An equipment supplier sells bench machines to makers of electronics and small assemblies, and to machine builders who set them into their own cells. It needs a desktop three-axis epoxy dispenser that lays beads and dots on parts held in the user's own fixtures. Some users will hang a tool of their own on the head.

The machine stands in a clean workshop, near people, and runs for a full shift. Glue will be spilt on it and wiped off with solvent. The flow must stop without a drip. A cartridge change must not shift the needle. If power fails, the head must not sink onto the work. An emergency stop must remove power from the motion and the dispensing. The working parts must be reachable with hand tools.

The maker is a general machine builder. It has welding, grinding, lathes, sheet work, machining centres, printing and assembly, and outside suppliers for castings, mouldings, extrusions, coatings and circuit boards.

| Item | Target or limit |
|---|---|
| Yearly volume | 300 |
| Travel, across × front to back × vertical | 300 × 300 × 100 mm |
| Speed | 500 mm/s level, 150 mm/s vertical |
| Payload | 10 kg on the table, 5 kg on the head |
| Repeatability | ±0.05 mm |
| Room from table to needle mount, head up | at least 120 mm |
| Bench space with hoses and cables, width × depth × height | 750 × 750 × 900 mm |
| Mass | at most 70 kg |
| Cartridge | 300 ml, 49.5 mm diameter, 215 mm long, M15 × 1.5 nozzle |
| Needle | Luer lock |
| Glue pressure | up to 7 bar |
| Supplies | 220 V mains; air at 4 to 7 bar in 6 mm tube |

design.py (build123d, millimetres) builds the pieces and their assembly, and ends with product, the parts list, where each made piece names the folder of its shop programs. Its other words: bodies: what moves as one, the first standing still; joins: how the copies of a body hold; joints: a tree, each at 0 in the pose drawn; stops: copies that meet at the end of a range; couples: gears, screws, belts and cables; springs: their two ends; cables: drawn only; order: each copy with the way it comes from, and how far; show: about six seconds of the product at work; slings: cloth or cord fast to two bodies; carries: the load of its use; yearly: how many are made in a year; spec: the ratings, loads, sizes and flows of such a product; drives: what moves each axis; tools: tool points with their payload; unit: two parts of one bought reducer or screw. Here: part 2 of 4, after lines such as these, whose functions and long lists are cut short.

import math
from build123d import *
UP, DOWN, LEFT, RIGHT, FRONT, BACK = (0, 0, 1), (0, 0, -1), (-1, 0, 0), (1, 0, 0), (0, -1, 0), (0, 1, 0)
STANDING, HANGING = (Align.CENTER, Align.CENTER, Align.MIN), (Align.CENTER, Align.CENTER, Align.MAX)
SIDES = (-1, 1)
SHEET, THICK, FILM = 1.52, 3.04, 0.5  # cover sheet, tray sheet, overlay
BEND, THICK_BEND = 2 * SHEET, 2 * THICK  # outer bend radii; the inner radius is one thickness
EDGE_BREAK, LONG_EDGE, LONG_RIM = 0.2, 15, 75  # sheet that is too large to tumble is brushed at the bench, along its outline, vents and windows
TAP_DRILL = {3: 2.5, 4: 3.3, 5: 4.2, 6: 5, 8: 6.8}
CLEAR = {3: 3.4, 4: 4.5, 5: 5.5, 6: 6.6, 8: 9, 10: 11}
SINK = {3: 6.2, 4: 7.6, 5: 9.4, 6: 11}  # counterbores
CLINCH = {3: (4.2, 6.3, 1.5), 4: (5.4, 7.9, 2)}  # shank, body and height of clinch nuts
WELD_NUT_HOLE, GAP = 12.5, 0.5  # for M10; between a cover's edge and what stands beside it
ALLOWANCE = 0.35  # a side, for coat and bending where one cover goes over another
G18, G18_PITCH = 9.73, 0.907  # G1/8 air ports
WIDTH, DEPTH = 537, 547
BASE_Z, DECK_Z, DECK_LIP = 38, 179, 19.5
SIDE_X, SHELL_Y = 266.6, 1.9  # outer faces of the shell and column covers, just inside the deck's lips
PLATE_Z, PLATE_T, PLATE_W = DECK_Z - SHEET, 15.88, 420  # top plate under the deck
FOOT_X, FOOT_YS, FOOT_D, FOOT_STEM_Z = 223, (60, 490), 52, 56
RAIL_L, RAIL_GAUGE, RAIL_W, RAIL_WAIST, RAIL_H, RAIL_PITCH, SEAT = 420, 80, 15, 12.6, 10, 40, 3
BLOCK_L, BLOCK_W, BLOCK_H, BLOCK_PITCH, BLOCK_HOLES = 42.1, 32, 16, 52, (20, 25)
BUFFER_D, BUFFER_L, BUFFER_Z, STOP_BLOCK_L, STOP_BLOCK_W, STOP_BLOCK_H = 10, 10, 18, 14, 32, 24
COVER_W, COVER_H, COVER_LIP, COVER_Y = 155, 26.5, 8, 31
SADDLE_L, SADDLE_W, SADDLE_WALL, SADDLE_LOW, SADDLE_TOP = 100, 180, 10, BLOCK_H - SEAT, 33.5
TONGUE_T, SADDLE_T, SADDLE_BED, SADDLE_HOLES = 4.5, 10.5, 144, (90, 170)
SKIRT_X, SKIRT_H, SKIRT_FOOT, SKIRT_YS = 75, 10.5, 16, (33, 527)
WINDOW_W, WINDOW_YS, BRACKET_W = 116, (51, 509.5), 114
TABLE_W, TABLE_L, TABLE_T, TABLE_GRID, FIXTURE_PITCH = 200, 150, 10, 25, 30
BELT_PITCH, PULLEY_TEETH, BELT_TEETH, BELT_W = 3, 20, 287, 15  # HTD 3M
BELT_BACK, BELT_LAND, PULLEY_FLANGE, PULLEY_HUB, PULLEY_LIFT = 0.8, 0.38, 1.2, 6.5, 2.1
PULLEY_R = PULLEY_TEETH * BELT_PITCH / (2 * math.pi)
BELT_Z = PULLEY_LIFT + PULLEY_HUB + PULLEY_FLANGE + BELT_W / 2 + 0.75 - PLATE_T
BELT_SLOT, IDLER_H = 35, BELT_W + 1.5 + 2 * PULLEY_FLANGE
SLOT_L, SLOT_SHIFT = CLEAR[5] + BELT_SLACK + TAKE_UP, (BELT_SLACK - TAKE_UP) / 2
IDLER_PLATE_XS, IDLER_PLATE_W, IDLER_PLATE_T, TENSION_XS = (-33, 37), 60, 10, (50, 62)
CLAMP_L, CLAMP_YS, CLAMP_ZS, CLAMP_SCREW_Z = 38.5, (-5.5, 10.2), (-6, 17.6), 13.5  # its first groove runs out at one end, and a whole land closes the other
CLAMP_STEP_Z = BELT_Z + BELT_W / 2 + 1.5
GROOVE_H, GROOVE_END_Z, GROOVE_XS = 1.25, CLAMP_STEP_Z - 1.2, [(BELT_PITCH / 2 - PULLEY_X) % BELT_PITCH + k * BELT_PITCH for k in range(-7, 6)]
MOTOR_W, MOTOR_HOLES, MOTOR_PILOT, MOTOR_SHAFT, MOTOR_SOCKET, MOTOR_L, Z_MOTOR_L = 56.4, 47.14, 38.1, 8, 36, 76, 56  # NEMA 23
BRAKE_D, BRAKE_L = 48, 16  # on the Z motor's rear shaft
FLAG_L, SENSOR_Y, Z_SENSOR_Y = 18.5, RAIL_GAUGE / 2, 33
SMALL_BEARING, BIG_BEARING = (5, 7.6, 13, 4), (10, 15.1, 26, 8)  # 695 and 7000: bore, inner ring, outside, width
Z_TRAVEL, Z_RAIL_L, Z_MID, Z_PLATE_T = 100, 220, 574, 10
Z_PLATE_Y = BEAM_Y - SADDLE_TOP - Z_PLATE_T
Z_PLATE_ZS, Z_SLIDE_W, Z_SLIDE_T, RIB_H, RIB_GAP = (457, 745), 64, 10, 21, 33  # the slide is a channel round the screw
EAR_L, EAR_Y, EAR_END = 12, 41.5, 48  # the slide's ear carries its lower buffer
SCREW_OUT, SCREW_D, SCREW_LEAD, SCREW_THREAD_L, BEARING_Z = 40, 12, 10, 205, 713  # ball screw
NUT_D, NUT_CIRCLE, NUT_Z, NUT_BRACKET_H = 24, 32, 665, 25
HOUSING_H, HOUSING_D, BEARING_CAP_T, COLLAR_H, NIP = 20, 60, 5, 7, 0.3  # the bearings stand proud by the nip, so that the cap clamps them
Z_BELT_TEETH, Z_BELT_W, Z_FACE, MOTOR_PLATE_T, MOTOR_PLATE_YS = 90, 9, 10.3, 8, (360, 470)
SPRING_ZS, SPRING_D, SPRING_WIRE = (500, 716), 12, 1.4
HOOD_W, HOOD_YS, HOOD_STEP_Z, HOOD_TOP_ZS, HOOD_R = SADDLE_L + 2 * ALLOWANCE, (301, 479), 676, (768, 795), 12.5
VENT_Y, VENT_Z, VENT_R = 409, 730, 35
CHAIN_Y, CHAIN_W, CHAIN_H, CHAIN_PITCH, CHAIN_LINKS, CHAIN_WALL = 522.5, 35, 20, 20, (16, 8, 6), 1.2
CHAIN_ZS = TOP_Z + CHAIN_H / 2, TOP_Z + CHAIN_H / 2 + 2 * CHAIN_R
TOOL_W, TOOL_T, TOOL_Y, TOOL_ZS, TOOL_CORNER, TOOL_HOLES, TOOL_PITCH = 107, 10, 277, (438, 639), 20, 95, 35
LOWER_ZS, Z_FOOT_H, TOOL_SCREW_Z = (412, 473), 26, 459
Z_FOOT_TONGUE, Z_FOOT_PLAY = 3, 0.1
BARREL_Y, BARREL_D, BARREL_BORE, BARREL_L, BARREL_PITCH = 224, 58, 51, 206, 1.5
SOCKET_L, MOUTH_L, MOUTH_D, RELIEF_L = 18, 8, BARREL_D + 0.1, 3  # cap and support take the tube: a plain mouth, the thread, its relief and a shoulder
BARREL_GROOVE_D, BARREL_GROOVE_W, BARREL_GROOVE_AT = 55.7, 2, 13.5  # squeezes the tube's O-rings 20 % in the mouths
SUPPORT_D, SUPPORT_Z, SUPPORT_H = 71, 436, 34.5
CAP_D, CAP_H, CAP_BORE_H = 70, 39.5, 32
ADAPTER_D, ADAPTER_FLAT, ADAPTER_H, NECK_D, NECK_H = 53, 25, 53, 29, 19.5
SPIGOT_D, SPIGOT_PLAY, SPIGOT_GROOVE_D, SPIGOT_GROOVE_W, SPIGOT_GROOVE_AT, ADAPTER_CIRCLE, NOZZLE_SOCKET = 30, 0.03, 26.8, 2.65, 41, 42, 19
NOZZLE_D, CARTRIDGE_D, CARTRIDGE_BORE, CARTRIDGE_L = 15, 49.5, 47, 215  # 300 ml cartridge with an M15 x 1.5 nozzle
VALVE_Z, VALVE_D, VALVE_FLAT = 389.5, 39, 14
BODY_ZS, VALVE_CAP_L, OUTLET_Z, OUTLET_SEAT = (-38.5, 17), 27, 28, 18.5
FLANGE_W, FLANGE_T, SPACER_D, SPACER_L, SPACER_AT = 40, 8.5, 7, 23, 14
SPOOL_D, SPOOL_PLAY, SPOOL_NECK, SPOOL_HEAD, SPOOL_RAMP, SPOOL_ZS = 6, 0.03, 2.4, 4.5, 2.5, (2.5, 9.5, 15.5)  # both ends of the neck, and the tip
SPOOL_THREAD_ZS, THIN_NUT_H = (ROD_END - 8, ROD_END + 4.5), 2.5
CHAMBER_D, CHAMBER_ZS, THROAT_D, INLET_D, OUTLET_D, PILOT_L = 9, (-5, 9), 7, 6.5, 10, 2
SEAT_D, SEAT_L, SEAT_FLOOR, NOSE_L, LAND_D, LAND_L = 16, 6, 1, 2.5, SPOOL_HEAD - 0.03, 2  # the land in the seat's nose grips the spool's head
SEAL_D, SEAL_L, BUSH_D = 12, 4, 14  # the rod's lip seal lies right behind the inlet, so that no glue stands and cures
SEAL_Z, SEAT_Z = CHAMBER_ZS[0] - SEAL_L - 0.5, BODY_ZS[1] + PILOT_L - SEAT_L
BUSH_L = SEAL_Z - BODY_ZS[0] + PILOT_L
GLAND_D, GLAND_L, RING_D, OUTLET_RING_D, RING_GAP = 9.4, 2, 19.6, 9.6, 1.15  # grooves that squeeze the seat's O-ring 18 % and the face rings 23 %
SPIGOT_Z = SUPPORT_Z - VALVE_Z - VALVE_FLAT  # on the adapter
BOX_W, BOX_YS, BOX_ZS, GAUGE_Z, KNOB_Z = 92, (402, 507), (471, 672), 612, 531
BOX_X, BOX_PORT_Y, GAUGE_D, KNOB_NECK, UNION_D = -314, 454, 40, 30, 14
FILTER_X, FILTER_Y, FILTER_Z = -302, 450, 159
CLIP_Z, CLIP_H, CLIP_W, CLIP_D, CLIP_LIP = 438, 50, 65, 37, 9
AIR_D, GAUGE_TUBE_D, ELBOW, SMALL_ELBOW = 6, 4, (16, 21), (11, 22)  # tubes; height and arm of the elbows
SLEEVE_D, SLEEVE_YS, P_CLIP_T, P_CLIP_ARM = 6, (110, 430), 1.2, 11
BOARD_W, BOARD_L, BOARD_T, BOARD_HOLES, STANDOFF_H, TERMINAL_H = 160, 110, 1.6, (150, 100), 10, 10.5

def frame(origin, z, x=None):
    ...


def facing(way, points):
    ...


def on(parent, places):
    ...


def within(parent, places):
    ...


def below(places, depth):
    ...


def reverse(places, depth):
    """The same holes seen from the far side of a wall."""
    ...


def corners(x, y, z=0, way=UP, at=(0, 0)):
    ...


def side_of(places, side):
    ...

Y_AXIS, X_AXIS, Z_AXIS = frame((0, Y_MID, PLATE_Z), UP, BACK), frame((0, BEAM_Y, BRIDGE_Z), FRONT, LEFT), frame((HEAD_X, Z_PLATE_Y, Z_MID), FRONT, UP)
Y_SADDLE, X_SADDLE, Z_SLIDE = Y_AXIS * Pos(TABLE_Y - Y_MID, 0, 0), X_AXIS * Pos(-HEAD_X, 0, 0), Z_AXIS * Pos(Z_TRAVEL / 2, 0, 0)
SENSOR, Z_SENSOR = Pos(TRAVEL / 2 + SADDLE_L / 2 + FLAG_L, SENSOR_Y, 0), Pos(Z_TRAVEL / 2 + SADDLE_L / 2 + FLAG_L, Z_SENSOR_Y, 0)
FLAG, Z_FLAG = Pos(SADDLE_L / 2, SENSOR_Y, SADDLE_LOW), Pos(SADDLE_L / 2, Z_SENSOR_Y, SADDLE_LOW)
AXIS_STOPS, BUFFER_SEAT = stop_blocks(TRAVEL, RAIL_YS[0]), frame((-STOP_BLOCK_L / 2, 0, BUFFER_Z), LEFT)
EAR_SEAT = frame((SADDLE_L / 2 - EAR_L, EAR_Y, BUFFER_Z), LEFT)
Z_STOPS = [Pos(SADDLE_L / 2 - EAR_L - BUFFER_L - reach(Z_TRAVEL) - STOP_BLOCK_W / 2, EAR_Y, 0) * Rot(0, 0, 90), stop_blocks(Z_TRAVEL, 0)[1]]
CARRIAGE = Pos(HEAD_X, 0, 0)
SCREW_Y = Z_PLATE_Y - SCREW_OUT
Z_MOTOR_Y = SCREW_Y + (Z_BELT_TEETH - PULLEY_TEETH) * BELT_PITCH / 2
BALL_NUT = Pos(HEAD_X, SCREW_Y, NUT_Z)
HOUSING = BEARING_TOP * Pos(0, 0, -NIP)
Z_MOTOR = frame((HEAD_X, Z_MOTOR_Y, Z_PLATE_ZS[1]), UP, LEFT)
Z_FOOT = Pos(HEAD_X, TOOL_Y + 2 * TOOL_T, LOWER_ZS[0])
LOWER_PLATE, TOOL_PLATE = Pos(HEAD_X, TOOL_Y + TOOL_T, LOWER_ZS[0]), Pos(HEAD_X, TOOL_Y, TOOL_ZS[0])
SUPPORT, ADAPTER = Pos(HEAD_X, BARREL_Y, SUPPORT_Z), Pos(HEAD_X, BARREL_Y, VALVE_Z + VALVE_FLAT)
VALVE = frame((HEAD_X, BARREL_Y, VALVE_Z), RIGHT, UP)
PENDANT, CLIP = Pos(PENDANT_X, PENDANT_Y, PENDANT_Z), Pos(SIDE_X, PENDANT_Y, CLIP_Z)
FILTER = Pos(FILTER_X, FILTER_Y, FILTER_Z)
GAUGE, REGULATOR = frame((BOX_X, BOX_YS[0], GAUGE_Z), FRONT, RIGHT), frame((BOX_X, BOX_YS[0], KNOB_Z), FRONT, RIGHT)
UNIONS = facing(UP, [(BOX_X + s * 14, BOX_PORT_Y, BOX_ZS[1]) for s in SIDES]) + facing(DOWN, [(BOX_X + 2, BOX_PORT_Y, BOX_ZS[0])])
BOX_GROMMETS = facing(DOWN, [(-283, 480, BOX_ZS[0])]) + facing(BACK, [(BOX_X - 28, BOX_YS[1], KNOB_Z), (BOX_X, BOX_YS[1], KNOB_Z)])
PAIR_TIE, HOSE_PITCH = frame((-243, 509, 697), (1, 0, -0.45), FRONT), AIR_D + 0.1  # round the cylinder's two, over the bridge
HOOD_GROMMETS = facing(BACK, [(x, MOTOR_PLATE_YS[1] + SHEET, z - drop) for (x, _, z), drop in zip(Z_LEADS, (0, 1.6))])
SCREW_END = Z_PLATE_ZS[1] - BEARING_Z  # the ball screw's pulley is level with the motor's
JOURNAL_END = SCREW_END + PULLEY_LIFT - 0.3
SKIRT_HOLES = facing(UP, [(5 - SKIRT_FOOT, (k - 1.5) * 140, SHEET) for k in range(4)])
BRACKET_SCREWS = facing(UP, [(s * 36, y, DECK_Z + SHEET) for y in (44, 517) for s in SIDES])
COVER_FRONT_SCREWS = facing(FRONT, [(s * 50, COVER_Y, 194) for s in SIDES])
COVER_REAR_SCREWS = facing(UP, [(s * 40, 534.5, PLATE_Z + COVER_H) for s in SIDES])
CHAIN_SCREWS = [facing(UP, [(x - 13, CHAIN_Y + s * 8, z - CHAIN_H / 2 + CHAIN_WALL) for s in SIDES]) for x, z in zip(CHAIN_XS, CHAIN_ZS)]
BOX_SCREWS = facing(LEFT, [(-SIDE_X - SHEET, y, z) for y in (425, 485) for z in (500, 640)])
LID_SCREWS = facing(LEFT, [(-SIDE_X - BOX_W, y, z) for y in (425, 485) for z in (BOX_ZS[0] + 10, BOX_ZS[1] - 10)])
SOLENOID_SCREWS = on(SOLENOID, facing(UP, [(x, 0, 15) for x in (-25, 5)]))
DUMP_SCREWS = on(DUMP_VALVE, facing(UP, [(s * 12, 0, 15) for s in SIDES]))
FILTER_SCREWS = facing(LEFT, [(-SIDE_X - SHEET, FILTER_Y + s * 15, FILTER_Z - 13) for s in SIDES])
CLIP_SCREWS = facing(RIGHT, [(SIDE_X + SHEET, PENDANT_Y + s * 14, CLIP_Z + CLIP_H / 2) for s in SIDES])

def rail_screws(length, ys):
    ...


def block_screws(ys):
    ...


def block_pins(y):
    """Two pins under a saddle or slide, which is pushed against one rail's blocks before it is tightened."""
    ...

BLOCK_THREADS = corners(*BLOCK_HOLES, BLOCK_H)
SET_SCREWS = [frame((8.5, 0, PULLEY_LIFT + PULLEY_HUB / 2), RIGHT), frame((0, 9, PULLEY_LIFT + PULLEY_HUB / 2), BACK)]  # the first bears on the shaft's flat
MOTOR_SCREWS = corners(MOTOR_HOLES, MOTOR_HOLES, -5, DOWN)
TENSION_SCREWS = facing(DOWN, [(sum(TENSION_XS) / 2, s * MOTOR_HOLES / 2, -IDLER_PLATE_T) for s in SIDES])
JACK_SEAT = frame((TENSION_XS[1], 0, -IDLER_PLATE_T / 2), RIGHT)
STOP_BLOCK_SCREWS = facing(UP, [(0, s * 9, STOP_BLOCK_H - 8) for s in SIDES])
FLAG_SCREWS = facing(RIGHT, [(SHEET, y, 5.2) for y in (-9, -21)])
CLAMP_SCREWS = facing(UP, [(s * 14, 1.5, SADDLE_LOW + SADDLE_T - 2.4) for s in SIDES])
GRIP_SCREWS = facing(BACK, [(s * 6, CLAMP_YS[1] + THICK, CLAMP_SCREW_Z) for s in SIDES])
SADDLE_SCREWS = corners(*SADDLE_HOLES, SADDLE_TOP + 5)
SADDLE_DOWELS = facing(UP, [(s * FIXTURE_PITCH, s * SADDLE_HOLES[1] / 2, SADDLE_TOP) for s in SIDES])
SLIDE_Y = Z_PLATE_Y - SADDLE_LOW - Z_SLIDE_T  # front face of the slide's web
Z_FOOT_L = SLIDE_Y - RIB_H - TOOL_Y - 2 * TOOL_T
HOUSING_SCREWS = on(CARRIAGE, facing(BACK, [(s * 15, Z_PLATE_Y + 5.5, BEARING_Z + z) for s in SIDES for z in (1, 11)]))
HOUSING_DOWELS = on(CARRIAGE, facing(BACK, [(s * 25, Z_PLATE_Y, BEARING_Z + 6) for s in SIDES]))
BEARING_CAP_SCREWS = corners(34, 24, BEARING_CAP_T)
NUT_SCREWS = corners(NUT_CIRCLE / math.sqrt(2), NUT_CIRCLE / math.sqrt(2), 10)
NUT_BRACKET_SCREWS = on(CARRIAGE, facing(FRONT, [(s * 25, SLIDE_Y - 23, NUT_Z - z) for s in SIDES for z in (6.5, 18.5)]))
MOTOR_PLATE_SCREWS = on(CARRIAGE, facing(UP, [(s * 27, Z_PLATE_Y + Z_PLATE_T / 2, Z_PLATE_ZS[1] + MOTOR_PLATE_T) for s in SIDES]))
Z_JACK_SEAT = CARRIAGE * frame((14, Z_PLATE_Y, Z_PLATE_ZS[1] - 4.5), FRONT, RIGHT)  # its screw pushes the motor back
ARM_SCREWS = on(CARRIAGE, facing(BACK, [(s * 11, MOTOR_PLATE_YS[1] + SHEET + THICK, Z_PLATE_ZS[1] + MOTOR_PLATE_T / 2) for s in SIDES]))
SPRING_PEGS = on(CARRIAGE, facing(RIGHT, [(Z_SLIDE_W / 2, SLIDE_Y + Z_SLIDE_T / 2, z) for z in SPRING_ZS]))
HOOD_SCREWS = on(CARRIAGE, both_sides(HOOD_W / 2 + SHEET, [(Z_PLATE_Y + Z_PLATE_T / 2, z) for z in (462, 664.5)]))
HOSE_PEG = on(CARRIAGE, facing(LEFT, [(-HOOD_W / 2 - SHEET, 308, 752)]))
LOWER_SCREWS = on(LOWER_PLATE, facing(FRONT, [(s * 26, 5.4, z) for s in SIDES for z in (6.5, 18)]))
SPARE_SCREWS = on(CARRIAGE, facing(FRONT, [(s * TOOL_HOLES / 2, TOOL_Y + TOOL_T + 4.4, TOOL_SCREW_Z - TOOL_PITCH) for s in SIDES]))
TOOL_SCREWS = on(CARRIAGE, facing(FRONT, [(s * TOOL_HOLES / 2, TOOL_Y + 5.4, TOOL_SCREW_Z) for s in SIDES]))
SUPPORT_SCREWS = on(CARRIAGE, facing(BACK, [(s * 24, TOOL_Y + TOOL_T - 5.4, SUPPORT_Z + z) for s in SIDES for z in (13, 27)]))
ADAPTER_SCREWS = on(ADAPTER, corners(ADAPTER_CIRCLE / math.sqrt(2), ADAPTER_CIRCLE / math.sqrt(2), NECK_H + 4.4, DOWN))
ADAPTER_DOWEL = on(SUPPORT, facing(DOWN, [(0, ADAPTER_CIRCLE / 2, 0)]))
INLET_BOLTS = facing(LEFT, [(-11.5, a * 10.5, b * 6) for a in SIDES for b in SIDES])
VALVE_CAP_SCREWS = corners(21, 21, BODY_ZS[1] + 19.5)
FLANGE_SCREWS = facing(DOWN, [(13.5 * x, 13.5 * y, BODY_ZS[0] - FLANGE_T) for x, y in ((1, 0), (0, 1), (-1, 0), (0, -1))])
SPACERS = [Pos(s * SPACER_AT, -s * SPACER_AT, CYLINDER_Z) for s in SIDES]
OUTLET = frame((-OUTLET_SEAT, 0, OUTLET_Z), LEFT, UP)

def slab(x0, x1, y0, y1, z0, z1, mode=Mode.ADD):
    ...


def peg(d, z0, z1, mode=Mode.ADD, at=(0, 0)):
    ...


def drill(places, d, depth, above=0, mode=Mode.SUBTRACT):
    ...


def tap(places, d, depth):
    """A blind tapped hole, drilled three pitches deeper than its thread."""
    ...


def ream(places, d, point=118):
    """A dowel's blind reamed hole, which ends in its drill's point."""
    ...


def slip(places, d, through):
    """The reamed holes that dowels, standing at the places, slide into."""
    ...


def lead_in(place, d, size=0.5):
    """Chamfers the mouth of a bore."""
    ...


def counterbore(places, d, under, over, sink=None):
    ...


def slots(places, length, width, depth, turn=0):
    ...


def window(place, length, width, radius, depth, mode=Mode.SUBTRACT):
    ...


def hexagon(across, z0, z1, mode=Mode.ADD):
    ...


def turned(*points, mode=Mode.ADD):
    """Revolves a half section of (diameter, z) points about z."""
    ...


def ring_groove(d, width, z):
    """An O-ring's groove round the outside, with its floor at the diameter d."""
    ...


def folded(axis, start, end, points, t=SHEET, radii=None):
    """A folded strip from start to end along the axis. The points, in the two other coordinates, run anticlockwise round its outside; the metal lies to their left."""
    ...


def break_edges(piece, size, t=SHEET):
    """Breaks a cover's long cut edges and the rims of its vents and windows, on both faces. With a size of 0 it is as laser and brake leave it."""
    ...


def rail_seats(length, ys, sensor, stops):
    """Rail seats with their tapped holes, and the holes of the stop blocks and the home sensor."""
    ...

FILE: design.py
def make_belt_clamp():
    land = PULLEY_R - BELT_LAND
    with BuildPart() as clamp:
        slab(-CLAMP_L / 2, CLAMP_L / 2, *CLAMP_YS, *CLAMP_ZS)
        slab(-CLAMP_L, CLAMP_L, land, CLAMP_YS[1], CLAMP_ZS[0], CLAMP_STEP_Z, Mode.SUBTRACT)
        slots([frame((x, land, GROOVE_END_Z - 11), BACK, UP) for x in GROOVE_XS], 24, 2, GROOVE_H)  # grooves for the belt's teeth
        tap(below(CLAMP_SCREWS, SADDLE_LOW + SADDLE_T - 2.4 - CLAMP_ZS[1]), 4, 8)
        tap(below(GRIP_SCREWS, THICK), 3, 8.5)
    return clamp.part


def make_clamp_plate():
    with BuildPart() as plate:
        slab(-CLAMP_L / 2, CLAMP_L / 2, CLAMP_YS[1], CLAMP_YS[1] + THICK, *CLAMP_ZS)
        drill(GRIP_SCREWS, CLEAR[3], THICK)
    return plate.part


def make_idler_plate():
    with BuildPart() as plate:
        window(Pos(sum(IDLER_PLATE_XS) / 2, 0, 0), IDLER_PLATE_XS[1] - IDLER_PLATE_XS[0], IDLER_PLATE_W, 4, IDLER_PLATE_T, Mode.ADD)
        drill([Pos()], 8, IDLER_PLATE_T)
        slots(corners(MOTOR_HOLES, MOTOR_HOLES, at=(sum(IDLER_PLATE_XS) / 2, 0)), SLOT_L, CLEAR[5], IDLER_PLATE_T)
    return plate.part


def make_tension_block():  # its jack screw pushes the idler plate and tensions the belt
    with BuildPart() as block:
        slab(*TENSION_XS, -IDLER_PLATE_W / 2, IDLER_PLATE_W / 2, -IDLER_PLATE_T, 0)
        drill(TENSION_SCREWS, CLEAR[5], IDLER_PLATE_T)
        drill([JACK_SEAT], 5, TENSION_XS[1] - TENSION_XS[0])
    return block.part


def make_stop_block():
    with BuildPart() as block:
        Box(STOP_BLOCK_L, STOP_BLOCK_W, STOP_BLOCK_H, align=STANDING)
        counterbore(STOP_BLOCK_SCREWS, 5, STOP_BLOCK_H, STOP_BLOCK_H)
        tap([BUFFER_SEAT], 4, 7.5)
    return block.part


IDLER_BEARING_ZS = [BELT_Z + PLATE_T + z for z in (2 - IDLER_H / 2, IDLER_H / 2 - 2 - SMALL_BEARING[3])]
CIRCLIP_Z = IDLER_BEARING_ZS[1] + SMALL_BEARING[3]
AXLE_STUB, AXLE_JOURNAL = 8.03, SMALL_BEARING[0] - 0.01  # both ground; the stub is pressed into its reamed hole, 8 H7/s6


def make_idler_axle():
    stub, journal, seat, top = AXLE_STUB, AXLE_JOURNAL, IDLER_BEARING_ZS[0], CIRCLIP_Z + 1.8
    with BuildPart() as axle:
        turned((0, -9.5), (stub - 1, -9.5), (stub, -9), (stub, 0), (14, 0), (14, 5.5), (13, 6), (7.4, 6), (7.4, seat), (journal, seat), (journal, CIRCLIP_Z), (4.8, CIRCLIP_Z),
               (4.8, CIRCLIP_Z + 0.7), (journal, CIRCLIP_Z + 0.7), (journal, top - 0.3), (journal - 0.6, top), (0, top))
    return axle.part


def make_idler_sleeve():
    length = IDLER_BEARING_ZS[1] - IDLER_BEARING_ZS[0] - SMALL_BEARING[3]
    with BuildPart() as sleeve:
        peg(7.4, 0, length)
        peg(SMALL_BEARING[0] + 0.1, 0, length, Mode.SUBTRACT)
    return sleeve.part


def make_flag():
    with BuildPart() as flag:
        folded("z", 0.3, 10, [(FLAG_L, SHEET / 2), (0, SHEET / 2), (0, -26)])
        slab(BEND + 1.6, FLAG_L, -SHEET / 2, SHEET / 2, -4.5, 10)
        drill(FLAG_SCREWS, CLEAR[3], SHEET)
    return flag.part


# Y axis
def make_skirt(edge=EDGE_BREAK):
    half = (SKIRT_YS[1] - SKIRT_YS[0]) / 2
    with BuildPart() as skirt:
        folded("y", -half, half, [(-SKIRT_FOOT, 0), (0, 0), (0, SKIRT_H)])
        drill(SKIRT_HOLES, CLEAR[4], SHEET)
        break_edges(skirt, edge)
    return skirt.part


def make_front_bracket():
    with BuildPart() as bracket:
        folded("x", -BRACKET_W / 2, BRACKET_W / 2, [(COVER_Y + SHEET, PLATE_Z + COVER_H - BEND), (COVER_Y + SHEET, DECK_Z), (WINDOW_YS[0] - 1, DECK_Z)])
        drill(BRACKET_SCREWS[:2], CLEAR[4], SHEET)
        drill(COVER_FRONT_SCREWS, CLINCH[3][0], BEND)
    return bracket.part


def make_rear_bracket():
    top = PLATE_Z + COVER_H - BEND
    with BuildPart() as bracket:
        folded("x", -BRACKET_W / 2, BRACKET_W / 2, [(WINDOW_YS[1] + 1, DECK_Z), (SKIRT_YS[1], DECK_Z), (SKIRT_YS[1], top), (DEPTH - 4, top)])
        drill(BRACKET_SCREWS[2:], CLEAR[4], SHEET)
        drill(COVER_REAR_SCREWS, CLINCH[4][0], BEND)
    return bracket.part


def make_y_cover(edge=EDGE_BREAK):
    half, top = COVER_W / 2, PLATE_Z + COVER_H
    with BuildPart() as cover:
        folded("y", COVER_Y + BEND, DEPTH, [(half, top - COVER_LIP), (half, top), (-half, top), (-half, top - COVER_LIP)])
        folded("x", BEND - half, half - BEND, [(DEPTH, top), (COVER_Y, top), (COVER_Y, DECK_Z + 1.5)])
        slab(SHEET + 0.2 - half, half - SHEET - 0.2, COVER_Y, COVER_Y + SHEET, DECK_Z + 1.5, top - BEND)
        slots([frame(p.position - Vector(0, 0, 2), FRONT, UP) for p in COVER_FRONT_SCREWS], 10, 4, SHEET)
        drill(COVER_REAR_SCREWS, CLEAR[4], SHEET)
        break_edges(cover, edge)
    return cover.part


def make_table():
    with BuildPart() as table:
        window(Pos(0, 0, TABLE_T), TABLE_L, TABLE_W, 3, TABLE_T, Mode.ADD)
        counterbore(below(SADDLE_SCREWS, SADDLE_TOP), 4, TABLE_T, TABLE_T, 11)
        drill([Pos(s * k * FIXTURE_PITCH, s * SADDLE_HOLES[1] / 2, TABLE_T) for k in (-1, 0) for s in SIDES], 4, TABLE_T)  # tapped for fixtures
        slip(below(SADDLE_DOWELS, SADDLE_TOP), 4, TABLE_T)
        drill([Pos((i - 2) * TABLE_GRID, (k - 2.5) * TABLE_GRID, TABLE_T) for i in range(5) for k in range(6)], 3, TABLE_T)
    return table.part


# Z axis
def make_z_plate():
    with BuildPart() as plate:
        slab(Z_PLATE_ZS[0] - Z_MID, Z_PLATE_ZS[1] - Z_MID, -SADDLE_L / 2, SADDLE_L / 2, -Z_PLATE_T, 0)
        rail_seats(Z_RAIL_L, [0], Z_SENSOR, Z_STOPS)
        slip(within(Z_AXIS, on(X_SADDLE, SADDLE_DOWELS) + HOUSING_DOWELS), 4, Z_PLATE_T)
        drill(within(Z_AXIS, [Z_JACK_SEAT]), 4, Z_PLATE_T)
        counterbore(within(Z_AXIS, on(X_SADDLE, SADDLE_SCREWS)), 4, Z_PLATE_T, Z_PLATE_T)
        counterbore(within(Z_AXIS, HOUSING_SCREWS), 4, Z_PLATE_T, Z_PLATE_T)
        drill(within(Z_AXIS, on(X_SADDLE, CLAMP_SCREWS)), 8.5, 0, SADDLE_TOP)  # with the slide down, a key reaches the X belt's clamp through these
        tap(within(Z_AXIS, below(MOTOR_PLATE_SCREWS, MOTOR_PLATE_T)), 5, 14)
        tap(within(Z_AXIS, below(HOOD_SCREWS, SHEET + ALLOWANCE)), 3, 8)
    return plate.part


SLIDE_XS = [z - Z_MID - Z_TRAVEL / 2 for z in (LOWER_ZS[0], NUT_Z - NUT_BRACKET_H)]  # its lower end, and the end of its ribs


def make_z_slide():
    (low, shoulder), top, half, front = SLIDE_XS, SADDLE_L / 2, Z_SLIDE_W / 2, SADDLE_LOW + Z_SLIDE_T
    with BuildPart() as slide:
        with BuildSketch(Plane.XY.offset(SADDLE_LOW)) as web:
            Polygon((low, -half), (top, -half), (top, EAR_END), (top - EAR_L, EAR_END), (top - EAR_L, half), (low, half), align=None)
            fillet(web.vertices().sort_by_distance((top - EAR_L, half))[0], 5)
        extrude(amount=Z_SLIDE_T)
        for s in SIDES:  # ribs
            slab(low, shoulder, s * RIB_GAP / 2, s * half, front, front + RIB_H)
        counterbore(block_screws([0]), 3, Z_SLIDE_T, Z_SLIDE_T)
        ream(block_pins(0), 4, 140)
        drill(within(Z_SLIDE, below(NUT_BRACKET_SCREWS, 23)), 4, Z_SLIDE_T)
        tap(within(Z_SLIDE, below(LOWER_SCREWS, TOOL_T - 5.4 + Z_FOOT_L)), 5, 13)
        drill([EAR_SEAT], 4, EAR_L)
        tap(within(Z_SLIDE, SPRING_PEGS[:1]), 4, 10)
        tap(below(on(Z_FLAG, FLAG_SCREWS), SHEET), 3, 6)
    return slide.part


def make_nut_bracket():
    with BuildPart() as bracket:
        slab(-Z_SLIDE_W / 2, Z_SLIDE_W / 2, -16, SLIDE_Y - SCREW_Y, -NUT_BRACKET_H, 0)
        drill([Pos()], NUT_D + 0.2, NUT_BRACKET_H)
        lead_in(Pos(), NUT_D + 0.2)
        tap(below(NUT_SCREWS, 10), 4, 12)
        counterbore(within(BALL_NUT, NUT_BRACKET_SCREWS), 4, 23, 10)
    return bracket.part


def make_bearing_housing():
    with BuildPart() as housing:
        slab(-Z_SLIDE_W / 2, Z_SLIDE_W / 2, SCREW_OUT - HOUSING_D, SCREW_OUT, -HOUSING_H, 0)
        drill([Pos()], BIG_BEARING[2], 2 * BIG_BEARING[3] - NIP)
        lead_in(Pos(), BIG_BEARING[2])
        drill([Pos()], BIG_BEARING[2] - 4, HOUSING_H)
        tap(below(BEARING_CAP_SCREWS, BEARING_CAP_T), 4, 9)
        tap(within(HOUSING, below(HOUSING_SCREWS, 5.5)), 4, 12)
        ream(within(HOUSING, HOUSING_DOWELS), 4)
        tap(within(HOUSING, SPRING_PEGS[1:]), 4, 10)
    return housing.part


def make_bearing_cap():
    with BuildPart() as cap:
        window(Pos(0, 0, BEARING_CAP_T), 46, 36, 4, BEARING_CAP_T, Mode.ADD)
        peg(BIG_BEARING[2] - 4, 0, BEARING_CAP_T, Mode.SUBTRACT)
        drill(BEARING_CAP_SCREWS, CLEAR[4], BEARING_CAP_T)
    return cap.part


def make_collar():
    with BuildPart() as collar:
        peg(14, 0, COLLAR_H)
        peg(BIG_BEARING[0] + 0.1, 0, COLLAR_H, Mode.SUBTRACT)
    return collar.part


def make_motor_plate():
    with BuildPart() as plate:
        window(Pos(0, Z_MOTOR_Y - sum(MOTOR_PLATE_YS) / 2, MOTOR_PLATE_T), 70, MOTOR_PLATE_YS[1] - MOTOR_PLATE_YS[0], 4, MOTOR_PLATE_T, Mode.ADD)
        peg(MOTOR_PILOT + 0.1, 0, MOTOR_PLATE_T, Mode.SUBTRACT)
        drill(below(MOTOR_SCREWS, 5), 5, MOTOR_PLATE_T)
        tap(within(Z_MOTOR, below(ARM_SCREWS, THICK + SHEET)), 4, 9)
        slots([Pos(p.position) * Pos(0, -SLOT_SHIFT, 0) for p in within(Z_MOTOR, MOTOR_PLATE_SCREWS)], SLOT_L, CLEAR[5], MOTOR_PLATE_T, 90)
    return plate.part


def make_chain_arm():
    knee, top = MOTOR_PLATE_YS[1] + SHEET, CHAIN_ZS[1] - CHAIN_H / 2
    with BuildPart() as arm:
        folded("x", -20, 20, [(CHAIN_Y + CHAIN_W / 2, top), (knee, top), (knee, Z_PLATE_ZS[1] - 4)], THICK)
        drill(within(CARRIAGE, ARM_SCREWS), CLEAR[4], THICK)
        drill(within(CARRIAGE, below(CHAIN_SCREWS[1], CHAIN_WALL)), 3, THICK)
    return arm.part


HOOD_LINE = [(HOOD_YS[1], HOOD_TOP_ZS[1] - 12), (HOOD_YS[1], HOOD_TOP_ZS[1]), (HOOD_YS[0], HOOD_TOP_ZS[0]), (HOOD_YS[0], Z_PLATE_ZS[0])]


def make_hood_wrap(edge=EDGE_BREAK):
    with BuildPart() as wrap:
        folded("x", -HOOD_W / 2, HOOD_W / 2, HOOD_LINE, radii=[SHEET, HOOD_R])
        break_edges(wrap, edge)
    return wrap.part


def make_hood_back():  # it shuts the Z belt in
    with BuildPart() as back:
        slab(GAP - SADDLE_L / 2, SADDLE_L / 2 - GAP, MOTOR_PLATE_YS[1], MOTOR_PLATE_YS[1] + SHEET, HOOD_STEP_Z, HOOD_TOP_ZS[1] - 6)
        drill(within(CARRIAGE, below(ARM_SCREWS, THICK)), CLEAR[4], SHEET)
        drill(within(CARRIAGE, HOOD_GROMMETS), 12, SHEET)
    return back.part


def hood_side(side, nuts, edge):
    back = Z_PLATE_Y + Z_PLATE_T
    with BuildPart() as panel:
        with BuildSketch(Plane.YZ.offset(side * (HOOD_W + SHEET) / 2)) as outline:
            Polygon(*HOOD_LINE[1:], (back, Z_PLATE_ZS[0]), (back, HOOD_STEP_Z), (HOOD_YS[1], HOOD_STEP_Z), align=None)
            fillet(outline.vertices().sort_by_distance(HOOD_LINE[2])[0], HOOD_R + SHEET)
            fillet(outline.vertices().sort_by_distance(HOOD_LINE[1])[0], BEND)
            with Locations((VENT_Y, VENT_Z)), PolarLocations(0, 6):  # snowflake vent: six arms with two twigs each
                with Locations((VENT_R / 2 + 3.5, 0)):
                    SlotOverall(VENT_R - 7, 2.6, mode=Mode.SUBTRACT)
                with Locations(*[Pos(19, 0) * Rot(0, 0, s * 55) * Pos(5.5, 0) for s in SIDES]):
                    SlotOverall(12, 2, mode=Mode.SUBTRACT)
        extrude(amount=SHEET / 2, both=True)
        drill(side_of(within(CARRIAGE, HOOD_SCREWS), side), CLEAR[3], SHEET)
        if nuts:
            drill(within(CARRIAGE, nuts), CLINCH[4][0], SHEET)
        break_edges(panel, edge)
    return panel.part


def make_left_hood_side(edge=EDGE_BREAK):
    return hood_side(-1, HOSE_PEG, edge)


def make_right_hood_side(edge=EDGE_BREAK):
    return hood_side(1, [], edge)


# Head
def make_z_foot():
    with BuildPart() as foot:
        slab(-Z_SLIDE_W / 2, Z_SLIDE_W / 2, 0, Z_FOOT_L, 0, Z_FOOT_H)
        slab((Z_FOOT_PLAY - RIB_GAP) / 2, (RIB_GAP - Z_FOOT_PLAY) / 2, Z_FOOT_L, Z_FOOT_L + Z_FOOT_TONGUE, 0, Z_FOOT_H)  # it fits between the slide's ribs
        drill(within(Z_FOOT, below(LOWER_SCREWS, TOOL_T - 5.4)), CLEAR[5], Z_FOOT_L)
    return foot.part

def make_lower_plate():
    with BuildPart() as plate:
        slab(-TOOL_W / 2, TOOL_W / 2, 0, TOOL_T, 0, LOWER_ZS[1] - LOWER_ZS[0])
        counterbore(within(LOWER_PLATE, LOWER_SCREWS), 5, TOOL_T, TOOL_T)
        drill(within(LOWER_PLATE, TOOL_SCREWS), 5, 2 * TOOL_T)
        drill(within(LOWER_PLATE, SPARE_SCREWS), 4, TOOL_T)
        drill(within(LOWER_PLATE, SPARE_SCREWS), SINK[4], 0, TOOL_T)
    return plate.part


def make_tool_plate():
    height = TOOL_ZS[1] - TOOL_ZS[0]
    with BuildPart() as plate:
        slab(-TOOL_W / 2, TOOL_W / 2, 0, TOOL_T, 0, height)
        for s in SIDES:  # cut-off lower corners
            with BuildSketch(Plane.XZ):
                Polygon((s * TOOL_W / 2, 0), (s * TOOL_W / 2, TOOL_CORNER - 5), (s * (TOOL_W / 2 - TOOL_CORNER), 0), align=None)
            extrude(amount=TOOL_T, dir=BACK, mode=Mode.SUBTRACT)
        edge_rows = facing(FRONT, [(s * TOOL_HOLES / 2, 5.4, height - 9.5 - k * 35.5) for s in SIDES for k in range(5)])
        counterbore(edge_rows + within(TOOL_PLATE, TOOL_SCREWS + SUPPORT_SCREWS), 5, TOOL_T, TOOL_T)
        drill(facing(FRONT, [(s * 30, 0, height - 25.5 - k * 23.5) for s in SIDES for k in range(4)]), 6, TOOL_T)  # tapped for other holders
        drill(facing(FRONT, [(x - TOOL_HOLES / 2, 0, height - 34) for x in (0, 10)]), 4, TOOL_T)
    return plate.part


def barrel_socket(place):
    """Takes an end of the tube, M58 x 1.5. Unscrewed, the O-ring leaves the mouth while three turns still hold."""
    drill([place], BARREL_D, SOCKET_L)
    drill([place], MOUTH_D, MOUTH_L)
    lead_in(place, MOUTH_D, 0.8)


def make_barrel_support():
    with BuildPart() as support:
        with BuildSketch():
            Circle(SUPPORT_D / 2)
            Rectangle(SUPPORT_D, TOOL_Y - BARREL_Y, align=(Align.CENTER, Align.MIN))
        extrude(amount=SUPPORT_H)
        barrel_socket(Pos(0, 0, SUPPORT_H))
        peg(SPIGOT_D, 0, SUPPORT_H, Mode.SUBTRACT)  # pilot, dowel and screws keep the adapter in its place whatever is done to the barrel
        lead_in(frame((0, 0, 0), DOWN), SPIGOT_D, 0.8)
        ream(within(SUPPORT, ADAPTER_DOWEL), 4, 140)
        tap(within(SUPPORT, below(ADAPTER_SCREWS, SPIGOT_Z - NECK_H - 4.4)), 4, 9)
        tap(within(SUPPORT, below(SUPPORT_SCREWS, TOOL_T - 5.4)), 5, 13)
    return support.part


BARREL_GROOVE_ZS = BARREL_GROOVE_AT, BARREL_L - BARREL_GROOVE_AT


def make_barrel_tube():
    """The cartridge stands 13 mm out of it, and is changed with only the cap off."""
    with BuildPart() as tube:  # M58 x 1.5 at both ends
        turned((BARREL_BORE, 0), (BARREL_D - 2, 0), (BARREL_D, 1), (BARREL_D, BARREL_L - 1), (BARREL_D - 2, BARREL_L), (BARREL_BORE, BARREL_L))
        for z in BARREL_GROOVE_ZS:
            ring_groove(BARREL_GROOVE_D, BARREL_GROOVE_W, z)
    return tube.part


def make_barrel_cap():
    with BuildPart() as cap:
        turned((BARREL_BORE, 0), (CAP_D - 2, 0), (CAP_D, 1), (CAP_D, CAP_H - 1.5), (CAP_D - 3, CAP_H), (G18, CAP_H), (G18, CAP_BORE_H), (BARREL_BORE, CAP_BORE_H))
        barrel_socket(frame((0, 0, 0), DOWN))
    return cap.part


def make_adapter():
    spigot, socket = SPIGOT_D - SPIGOT_PLAY, ADAPTER_H - NOZZLE_SOCKET
    with BuildPart() as adapter:
        turned((12, 0), (NECK_D, 0), (NECK_D, NECK_H), (ADAPTER_D - 1, NECK_H), (ADAPTER_D, NECK_H + 0.5), (ADAPTER_D, SPIGOT_Z), (spigot, SPIGOT_Z), (spigot, ADAPTER_H - 0.8), (spigot - 1.6, ADAPTER_H),
               (RING_D, ADAPTER_H), (RING_D, ADAPTER_H - RING_GAP), (NOZZLE_D, ADAPTER_H - RING_GAP), (NOZZLE_D, socket), (NOZZLE_D - 1.5, socket),
               (NOZZLE_D - 1.5, socket - 4.5), (INLET_D, socket - 4.5), (INLET_D, RING_GAP), (12, RING_GAP))
        ring_groove(SPIGOT_GROOVE_D, SPIGOT_GROOVE_W, SPIGOT_GROOVE_AT)
        for s in SIDES:  # flats
            slab(s * ADAPTER_FLAT, s * ADAPTER_D, -ADAPTER_D, ADAPTER_D, NECK_H, SPIGOT_Z, Mode.SUBTRACT)
        counterbore(within(ADAPTER, ADAPTER_SCREWS), 4, SPIGOT_Z, 5)
        slip(within(ADAPTER, ADAPTER_DOWEL), 4, SPIGOT_Z - NECK_H)
        tap(within(ADAPTER, below(on(VALVE, INLET_BOLTS), 11.5 + VALVE_FLAT)), 3, 6)
    return adapter.part


def make_valve_body():
    (left, right), (start, end) = BODY_ZS, CHAMBER_ZS
    with BuildPart() as body:
        turned((BUSH_D, left), (VALVE_D, left), (VALVE_D, right - 0.4), (VALVE_D - 0.8, right), (SEAT_D, right), (SEAT_D, SEAT_Z), (GLAND_D, SEAT_Z), (GLAND_D, SEAT_Z - GLAND_L),
               (THROAT_D, SEAT_Z - GLAND_L), (THROAT_D, end), (CHAMBER_D, end), (CHAMBER_D, start), (SEAL_D, start), (SEAL_D, SEAL_Z), (BUSH_D, SEAL_Z))
        lead_in(frame((0, 0, left), DOWN), BUSH_D)
        lead_in(frame((0, 0, SEAL_Z), DOWN), SEAL_D, 0.4)
        lead_in(Pos(0, 0, right), SEAT_D, 0.3)
        slab(VALVE_FLAT, VALVE_D, -VALVE_D, VALVE_D, -NECK_D / 2 - 1, NECK_D / 2 + 1, Mode.SUBTRACT)
        drill(facing(RIGHT, [(VALVE_FLAT, 0, 0)]), INLET_D, VALVE_FLAT)
        drill(INLET_BOLTS, 3.2, VALVE_D)
        drill(INLET_BOLTS, 6, 0, VALVE_D)
        tap(below(VALVE_CAP_SCREWS, 19.5), 4, 6.6)
        tap(below(FLANGE_SCREWS, FLANGE_T), 4, 9)
    return body.part


def make_valve_cap():
    left, right = BODY_ZS[1], BODY_ZS[1] + VALVE_CAP_L
    with BuildPart() as cap:
        turned((RING_D, left), (VALVE_D - 0.8, left), (VALVE_D, left + 0.4), (VALVE_D, right - 0.6), (VALVE_D - 1.2, right), (0, right), (0, OUTLET_Z + 4), (OUTLET_D, OUTLET_Z + 4),
               (OUTLET_D, left + PILOT_L), (SEAT_D, left + PILOT_L), (SEAT_D, left + RING_GAP), (RING_D, left + RING_GAP))
        counterbore(VALVE_CAP_SCREWS, 4, VALVE_CAP_L, VALVE_CAP_L)
        drill([OUTLET], 12, 0, 2)
        drill([OUTLET], OUTLET_RING_D, RING_GAP)
        drill([OUTLET], 6, 9)
        drill([OUTLET], TAP_DRILL[6], OUTLET_SEAT)
    return cap.part


def make_valve_flange():
    with BuildPart() as flange:
        with BuildSketch(Plane.XY.offset(BODY_ZS[0])) as outline:
            Rectangle(FLANGE_W, FLANGE_W)
            chamfer([v for v in outline.vertices() if v.X * v.Y > 0], 10)
            fillet([v for v in outline.vertices() if v.X * v.Y < -FLANGE_W**2 / 5], 4)
        extrude(amount=-FLANGE_T)
        drill([Pos(0, 0, BODY_ZS[0])], BUSH_D, PILOT_L)
        lead_in(Pos(0, 0, BODY_ZS[0]), BUSH_D)
        drill([Pos(0, 0, BODY_ZS[0])], 6.5, FLANGE_T)
        drill(FLANGE_SCREWS, CLEAR[4], FLANGE_T)
        drill(reverse(SPACERS, -SPACER_L), 4, FLANGE_T)
    return flange.part


def make_spacer():
    with BuildPart() as spacer:
        peg(SPACER_D, 0, SPACER_L)
        peg(4.2, 0, SPACER_L, Mode.SUBTRACT)
    return spacer.part


def make_spool():
    """Drawn back, its head enters the seat's land by 0.5 mm: it shuts, and sucks 8 mm3 back from the needle. A quarter turn in the rod, locked by the nut, changes that by 3 mm3."""
    d, (neck, head, tip), (tail, relief) = SPOOL_D - SPOOL_PLAY, SPOOL_ZS, SPOOL_THREAD_ZS
    with BuildPart() as spool:
        turned((0, tail), (4, tail), (5, tail + 0.5), (5, relief), (3.9, relief), (3.9, relief + 1.5), (d, relief + 1.5), (d, neck - SPOOL_RAMP), (SPOOL_NECK, neck),
               (SPOOL_NECK, head), (SPOOL_HEAD, head + SPOOL_RAMP), (SPOOL_HEAD, tip - 1.5), (SPOOL_HEAD - 1.2, tip), (0, tip))
        drill(facing(RIGHT, [(SPOOL_D / 2, 0, relief + 4)]), 2, SPOOL_D)  # for a pin to turn it by
    return spool.part


def make_valve_seat():
    """The O-ring lies shut in round its nose, and presses the land onto the spool's head."""
    nose, land = THROAT_D - 0.05, LAND_L - NOSE_L
    flare = LAND_D + 2 * (SEAT_FLOOR - land) * math.tan(math.radians(30))
    with BuildPart() as seat:
        turned((LAND_D, -NOSE_L), (nose - 0.6, -NOSE_L), (nose, 0.3 - NOSE_L), (nose, 0), (SEAT_D - 0.65, 0), (SEAT_D - 0.05, 0.3), (SEAT_D - 0.05, SEAT_L), (CHAMBER_D, SEAT_L), (CHAMBER_D, SEAT_FLOOR),
               (flare, SEAT_FLOOR), (LAND_D, land))
    return seat.part


def make_gland_bush():
    with BuildPart() as bush:
        turned((SPOOL_D, 0), (BUSH_D - 0.05, 0), (BUSH_D - 0.05, BUSH_L - 0.3), (BUSH_D - 0.65, BUSH_L), (SPOOL_D, BUSH_L))
    return bush.part


# Air box, filter bracket and pendant clip
def make_air_box():
    left, right, (front, back), (low, top) = SHEET - SIDE_X - BOX_W, -SIDE_X, BOX_YS, BOX_ZS
    back -= SHEET
    with BuildPart() as box:
        folded("x", left + BEND, right - BEND, [(back, top), (front, top), (front, low), (back, low)])
        folded("z", low + BEND, top - BEND, [(left, front), (right, front), (right, back)])
        slab(right - SHEET, right, front + BEND, back, low, top)
        folded("y", front + 12, back - 2, [(left + 20, top), (left, top), (left, top - 17)])  # tabs for the lid
        folded("y", front + 12, back - 2, [(left, low + 17), (left, low), (left + 20, low)])
        for z in (low, top - SHEET):
            slab(left + BEND, right - SHEET - 0.2, front + BEND, back, z, z + SHEET)
        drill([GAUGE], GAUGE_D + 0.5, SHEET)
        drill([REGULATOR], KNOB_NECK + 0.5, SHEET)
        drill(UNIONS, UNION_D + 0.2, SHEET)
        drill(BOX_GROMMETS[:1], 12, SHEET)
        drill(BOX_SCREWS, CLEAR[4], SHEET)
        drill(LID_SCREWS, CLINCH[3][0], BEND)
        drill(SOLENOID_SCREWS, CLINCH[3][0], 21)
    return box.part


def make_air_box_lid():
    left = -SIDE_X - BOX_W
    with BuildPart() as lid:
        folded("z", *BOX_ZS, [(-SIDE_X, BOX_YS[1]), (left, BOX_YS[1]), (left, BOX_YS[0])])
        drill(LID_SCREWS, CLEAR[3], SHEET)
        drill(BOX_GROMMETS[1:], 12, SHEET)
        drill(below(DUMP_SCREWS, 15), CLINCH[3][0], SHEET)
    return lid.part


def make_filter_bracket():
    wall = -SIDE_X - FILTER_X
    with BuildPart() as bracket:
        folded("y", -25, 25, [(wall, -21), (wall, SHEET), (-22, SHEET)])
        drill([Pos(0, 0, SHEET)], KNOB_NECK + 0.5, SHEET)
        drill(within(FILTER, FILTER_SCREWS), CLEAR[4], SHEET)
    return bracket.part


def make_pendant_clip():
    half = CLIP_W / 2 + SHEET
    with BuildPart() as clip:
        folded("z", 0, CLIP_H, [(CLIP_D, half - CLIP_LIP), (CLIP_D, half), (0, half), (0, -half), (CLIP_D, -half), (CLIP_D, CLIP_LIP - half)])
        drill(within(CLIP, CLIP_SCREWS), CLEAR[4], SHEET)
    return clip.part


def make_control_board():
    with BuildPart() as board:
        Box(BOARD_W, BOARD_L, BOARD_T, align=STANDING)
        drill(corners(*BOARD_HOLES, BOARD_T), 3.2, BOARD_T)
    return board.part


# Standard parts
def make_cap_screw(d, length):  # ISO 4762
    head, key = {3: (5.5, 2.5), 4: (7, 3), 5: (8.5, 4), 6: (10, 5), 8: (13, 6)}[d]
    with BuildPart() as screw:
        turned((0, -length), (d, -length), (d, 0), (head, 0), (head, d), (0, d))
        hexagon(key, d / 2, d, Mode.SUBTRACT)
    return screw.part


def make_hex_screw(d, length):  # ISO 4017
    across, height = {4: (7, 2.8), 5: (8, 3.5)}[d]
    with BuildPart() as screw:
        hexagon(across, 0, height)
        peg(d, -length, 0)
    return screw.part


def make_button_screw(d, length):  # ISO 7380
    head, height, key = {3: (5.7, 1.65, 2), 4: (7.6, 2.2, 2.5)}[d]
    with BuildPart() as screw:
        turned((0, -length), (d, -length), (d, 0), (head, 0), (head, 0.3), (0.8 * head, 0.65 * height), (0.5 * head, height), (0, height))
        hexagon(key, height / 3, height, Mode.SUBTRACT)
    return screw.part


def make_pan_screw(d, length):  # ISO 7045
    head, height = {3: (5.6, 2.4), 4: (8, 3.1)}[d]
    with BuildPart() as screw:
        turned((0, -length), (d, -length), (d, 0), (head, 0), (head, 0.45 * height), (0.6 * head, height), (0, height))
        with Locations((0, 0, height)):
            for turn in (0, 90):
                Box(d, d / 5, height, rotation=(0, 0, turn), mode=Mode.SUBTRACT)
    return screw.part


def make_pin(d, z0, z1):  # dowel or set screw
    with BuildPart() as pin:
        turned((0, z0), (0.8 * d, z0), (d, z0 + d / 10), (d, z1 - d / 10), (0.8 * d, z1), (0, z1))
    return pin.part


def make_nut(d, across, height):
    with BuildPart() as nut:
        hexagon(across, 0, height)
        peg(d, 0, height, Mode.SUBTRACT)
    return nut.part


def make_weld_nut():  # DIN 929 M10
    with BuildPart() as nut:
        hexagon(17, 0, 8)
        peg(WELD_NUT_HOLE - 0.3, -1.15, 0)
        peg(10, -1.15, 8, Mode.SUBTRACT)
    return nut.part


def make_weld_stud():  # ISO 13918 PT, M4 x 10
    with BuildPart() as stud:
        turned((0, 0), (5.5, 0), (5.5, 1), (3.54, 1), (3.54, 2), (4, 2), (4, 9.6), (3.2, 10), (0, 10))
    return stud.part


def make_ring(bore, outside, height):  # bearing ring, standoff or ring nut
    with BuildPart() as ring:
        turned((bore, 0), (outside, 0), (outside, height), (bore, height))
    return ring.part


def make_clinch_nut(d):
    shank, body, height = CLINCH[d]
    with BuildPart() as nut:
        turned((d, -0.9), (shank, -0.9), (shank, 0), (body, 0), (body, height), (d, height))
    return nut.part


def make_pillar(across, height):  # M3, male below and female above
    with BuildPart() as pillar:
        hexagon(across, 0, height)
        peg(3, -6, 0)
        peg(3, max(height - 6, 0.5), height, Mode.SUBTRACT)
    return pillar.part


def make_o_ring(bore, cord):
    with BuildPart() as ring:
        Torus((bore + cord) / 2, cord / 2)
    return ring.part


def make_lip_seal():
    """Its two lips are drawn free: they are bent in by 0.2 mm each when it is fitted."""
    inner, outer = SPOOL_D - 0.4, SEAL_D + 0.4
    with BuildPart() as seal:
        turned((SPOOL_D + 0.05, 0), (SEAL_D - 0.05, 0), (SEAL_D - 0.05, 1.5), (outer, SEAL_L), (outer - 1.4, SEAL_L), (SEAL_D - 1.8, 1.5), (SPOOL_D + 1.8, 1.5), (inner + 1.4, SEAL_L), (inner, SEAL_L),
               (SPOOL_D + 0.05, 1.5))
    return seal.part


def make_circlip():  # DIN 471, 5 x 0.6
    with BuildPart() as clip:
        peg(6.6, 0, 0.6, at=(0, 0.2))
        slab(-2.1, 2.1, -4.6, 0, 0, 0.6)
        peg(4.8, 0, 0.6, Mode.SUBTRACT)
        slab(-0.4, 0.4, -5, 0, 0, 0.6, Mode.SUBTRACT)
        drill(facing(UP, [(s * 1.25, -3.7, 0.6) for s in SIDES]), 1, 0.6)
    return clip.part


def make_grommet(hole, bore):
    rim = hole + 4
    with BuildPart() as grommet:
        turned((bore, 1.5), (rim - 1, 1.5), (rim, 0), (hole, 0), (hole, -SHEET), (rim, -SHEET), (rim - 1, -SHEET - 1.5), (bore, -SHEET - 1.5))
    return grommet.part


def make_gland():  # M12 x 1.5
    with BuildPart() as gland:
        turned((0, -8), (12, -8), (12, 5.5), (16.8, 5.5), (16.8, 17), (12, 22), (0, 22))
        hexagon(15, 0, 3.5)
        peg(6.5, -8, 22, Mode.SUBTRACT)
    return gland.part


def make_cable_tie():
    with BuildPart() as tie:
        window(Pos(-8.45, 1.3, 1.25), 14.1, 19.5, 1.3, 2.5, Mode.ADD)
        window(Pos(-8.45, 1.3, 1.25), 12.1, 17.5, 0.3, 2.5)
        slab(-19, -15, -6, -2, -2, 2)
    return tie.part


def make_hose_tie(tubes):
    with BuildPart() as tie:
        with BuildSketch():
            SlotCenterToCenter((tubes - 1) * HOSE_PITCH, AIR_D + 2)
            with Locations((0, AIR_D / 2 + 2)):
                Rectangle(4, 3)
            SlotCenterToCenter((tubes - 1) * HOSE_PITCH, AIR_D, mode=Mode.SUBTRACT)
        extrude(amount=1.25, both=True)
    return tie.part


def make_p_clip():
    r, end, legs = SLEEVE_D / 2, P_CLIP_ARM + 5, 2 * P_CLIP_T + 0.2
    with BuildPart() as clip:
        drill(facing(BACK, [(0, 5, P_CLIP_T + r)]), SLEEVE_D + 2 * P_CLIP_T, 10, mode=Mode.ADD)
        slab(0, end, -5, 5, 0, legs)
        drill(facing(BACK, [(0, 5, P_CLIP_T + r)]), SLEEVE_D, 10)
        slab(0, end, -5, 5, P_CLIP_T, legs - P_CLIP_T, Mode.SUBTRACT)
        drill([Pos(P_CLIP_ARM, 0, legs)], 4.4, legs)
    return clip.part


def make_foot():
    with BuildPart() as foot:
        turned((0, 6), (FOOT_D, 6), (FOOT_D, 13), (FOOT_D - 5, 16), (16, 18), (10, 18), (10, FOOT_STEM_Z), (0, FOOT_STEM_Z))
        hexagon(14, 17, 24)
    return foot.part


def make_foot_pad():
    with BuildPart() as pad:
        peg(FOOT_D - 1, 0, 6)
        for k in range(-4, 5):  # tread
            slab(-FOOT_D, FOOT_D, 5.5 * k - 1, 5.5 * k + 1, 0, 2, Mode.SUBTRACT)
    return pad.part


# Bought drive parts
def make_rail(length):  # miniature profile rail 15
    with BuildPart() as rail:
        slab(-length / 2, length / 2, -RAIL_W / 2, RAIL_W / 2, -SEAT, RAIL_H - SEAT)
        for s in SIDES:  # ball tracks
            slab(-length, length, s * RAIL_WAIST / 2, s * RAIL_W, 2.5, 5, Mode.SUBTRACT)
        drill(rail_screws(length, [0]), 3.5, RAIL_H)
        drill(rail_screws(length, [0]), 6, 0, 4.5)
    return rail.part


def make_guide_block():
    play = 0.05
    with BuildPart() as block:
        slab(-13.35, 13.35, -BLOCK_W / 2, BLOCK_W / 2, 4, BLOCK_H)
        slab(-BLOCK_L / 2, BLOCK_L / 2, 0.3 - BLOCK_W / 2, BLOCK_W / 2 - 0.3, 4, BLOCK_H - 0.3)  # end caps with wipers
        slab(-BLOCK_L, BLOCK_L, -RAIL_W / 2 - play, RAIL_W / 2 + play, 0, RAIL_H + play, Mode.SUBTRACT)
        for s in SIDES:  # rows of balls
            slab(-BLOCK_L / 2, BLOCK_L / 2, s * (RAIL_WAIST / 2 + play), s * (RAIL_W / 2 + play), SEAT + 2.5 + play, SEAT + 5 - play)
        drill(BLOCK_THREADS, 3, 4)
    return block.part


def make_buffer():
    with BuildPart() as buffer:
        turned((0, -6), (4, -6), (4, 0), (BUFFER_D, 0), (BUFFER_D, BUFFER_L), (0, BUFFER_L))
    return buffer.part


def make_motor(length):  # NEMA 23
    room = MOTOR_HOLES / 2 - 4.8
    with BuildPart() as motor:
        window(Pos(), MOTOR_W, MOTOR_W, 4, length, Mode.ADD)
        for a in SIDES:
            for b in SIDES:  # room for the screws
                slab(a * room, a * MOTOR_W, b * room, b * MOTOR_W, -length, -5, Mode.SUBTRACT)
        peg(MOTOR_PILOT, 0, 1.6)
        slab(-8, 8, -MOTOR_SOCKET, 0, 2 - length, 12 - length)  # socket of the lead
        drill(MOTOR_SCREWS, 5.1, 5)
        peg(MOTOR_SHAFT + 0.06, 10 - length, 1.6, Mode.SUBTRACT)
    return motor.part


def make_brake():
    with BuildPart() as brake:
        peg(BRAKE_D, -Z_MOTOR_L - BRAKE_L, -Z_MOTOR_L)
        drill(facing(RIGHT, [(BRAKE_D / 2 + 2, 0, -Z_MOTOR_L - BRAKE_L / 2)]), 7, 4, mode=Mode.ADD)  # socket of the lead
    return brake.part


def make_motor_shaft(length):
    with BuildPart() as shaft:
        peg(MOTOR_SHAFT, 10.05 - length, 21)
        slab(MOTOR_SHAFT / 2 - 0.5, MOTOR_SHAFT, -MOTOR_SHAFT, MOTOR_SHAFT, 3, 21, Mode.SUBTRACT)
    return shaft.part


def toothed(low, face):
    """Twenty HTD 3M teeth between two flanges."""
    outside = PULLEY_R - BELT_LAND
    with BuildSketch(Plane.XY.offset(low + PULLEY_FLANGE)) as teeth:
        Circle(outside)
        with PolarLocations(outside - 0.18, PULLEY_TEETH):
            Circle(1.1, mode=Mode.SUBTRACT)
    extrude(teeth.sketch, face)
    for z in (low, low + PULLEY_FLANGE + face):
        peg(23, z, z + PULLEY_FLANGE)


def make_pulley(face):
    with BuildPart() as pulley:
        peg(18, PULLEY_LIFT, PULLEY_LIFT + PULLEY_HUB)
        toothed(PULLEY_LIFT + PULLEY_HUB, face)
        peg(MOTOR_SHAFT, 0, 30, Mode.SUBTRACT)
        drill(SET_SCREWS, 4, 6, 1)
    return pulley.part


def make_idler_wheel():
    low, seat, width = PULLEY_LIFT + PULLEY_HUB, SMALL_BEARING[2] - 0.012, SMALL_BEARING[3]
    with BuildPart() as wheel:
        toothed(low, IDLER_H - 2 * PULLEY_FLANGE)
        peg(seat - 2, low, low + IDLER_H, Mode.SUBTRACT)
        peg(seat, low, IDLER_BEARING_ZS[0] + width, Mode.SUBTRACT)
        peg(seat, IDLER_BEARING_ZS[1], low + IDLER_H, Mode.SUBTRACT)
    return wheel.part


def make_belt(teeth, width):  # HTD 3M, round two equal pulleys
    run, wrap = (teeth - PULLEY_TEETH) * BELT_PITCH / 2, math.pi * PULLEY_R

    def inside(s, depth):
        turn, s = divmod(s, run + wrap)
        angle, r, way = max(s - run, 0) / PULLEY_R, PULLEY_R - BELT_LAND - depth, (-1) ** turn
        return way * (min(s, run) - run / 2 + r * math.sin(angle)), way * r * math.cos(angle)

    tooth = ((-1.1, 0), (-0.5, 1.05), (0.5, 1.05), (1.1, 0))
    with BuildPart() as belt:
        with BuildSketch():
            SlotCenterToCenter(run, 2 * (PULLEY_R + BELT_BACK))
            Polygon(*[inside((k + 0.5) * BELT_PITCH + u, depth) for k in range(teeth) for u, depth in tooth][::-1], align=None, mode=Mode.SUBTRACT)
        extrude(amount=width / 2, both=True)
    return belt.part


def make_ball_screw():
    journal, top = BIG_BEARING[0], SCREW_END + 21
    with BuildPart() as screw:
        turned((0, -SCREW_THREAD_L), (SCREW_D, -SCREW_THREAD_L), (SCREW_D, 0), (journal, 0), (journal, JOURNAL_END), (MOTOR_SHAFT, JOURNAL_END), (MOTOR_SHAFT, top), (0, top))
        slab(MOTOR_SHAFT / 2 - 0.5, SCREW_D, -SCREW_D, SCREW_D, SCREW_END + 3, top, Mode.SUBTRACT)
    return screw.part


def make_ball_nut():
    with BuildPart() as nut:
        peg(40, 0, 10)
        for s in SIDES:
            slab(-20, 20, s * 15, s * 20, 0, 10, Mode.SUBTRACT)
        peg(NUT_D, -30, 0)
        peg(SCREW_D, -30, 10, Mode.SUBTRACT)
        drill(NUT_SCREWS, CLEAR[4], 10)
    return nut.part


def make_spring():
    length, eye = SPRING_ZS[1] - SPRING_ZS[0], (SPRING_D - SPRING_WIRE) / 2
    slip = eye - SPRING_WIRE / 2 - 2  # each eye hangs on an M4 peg
    with BuildPart() as spring:
        peg(SPRING_D, slip + eye - 0.3, length - slip - eye + 0.3)
        peg(SPRING_D - 2 * SPRING_WIRE, slip + eye + SPRING_WIRE, length - slip - eye - SPRING_WIRE, Mode.SUBTRACT)
        with Locations((0, 0, slip), (0, 0, length - slip)):
            Torus(eye, SPRING_WIRE / 2, rotation=(0, 90, 0))
    return spring.part
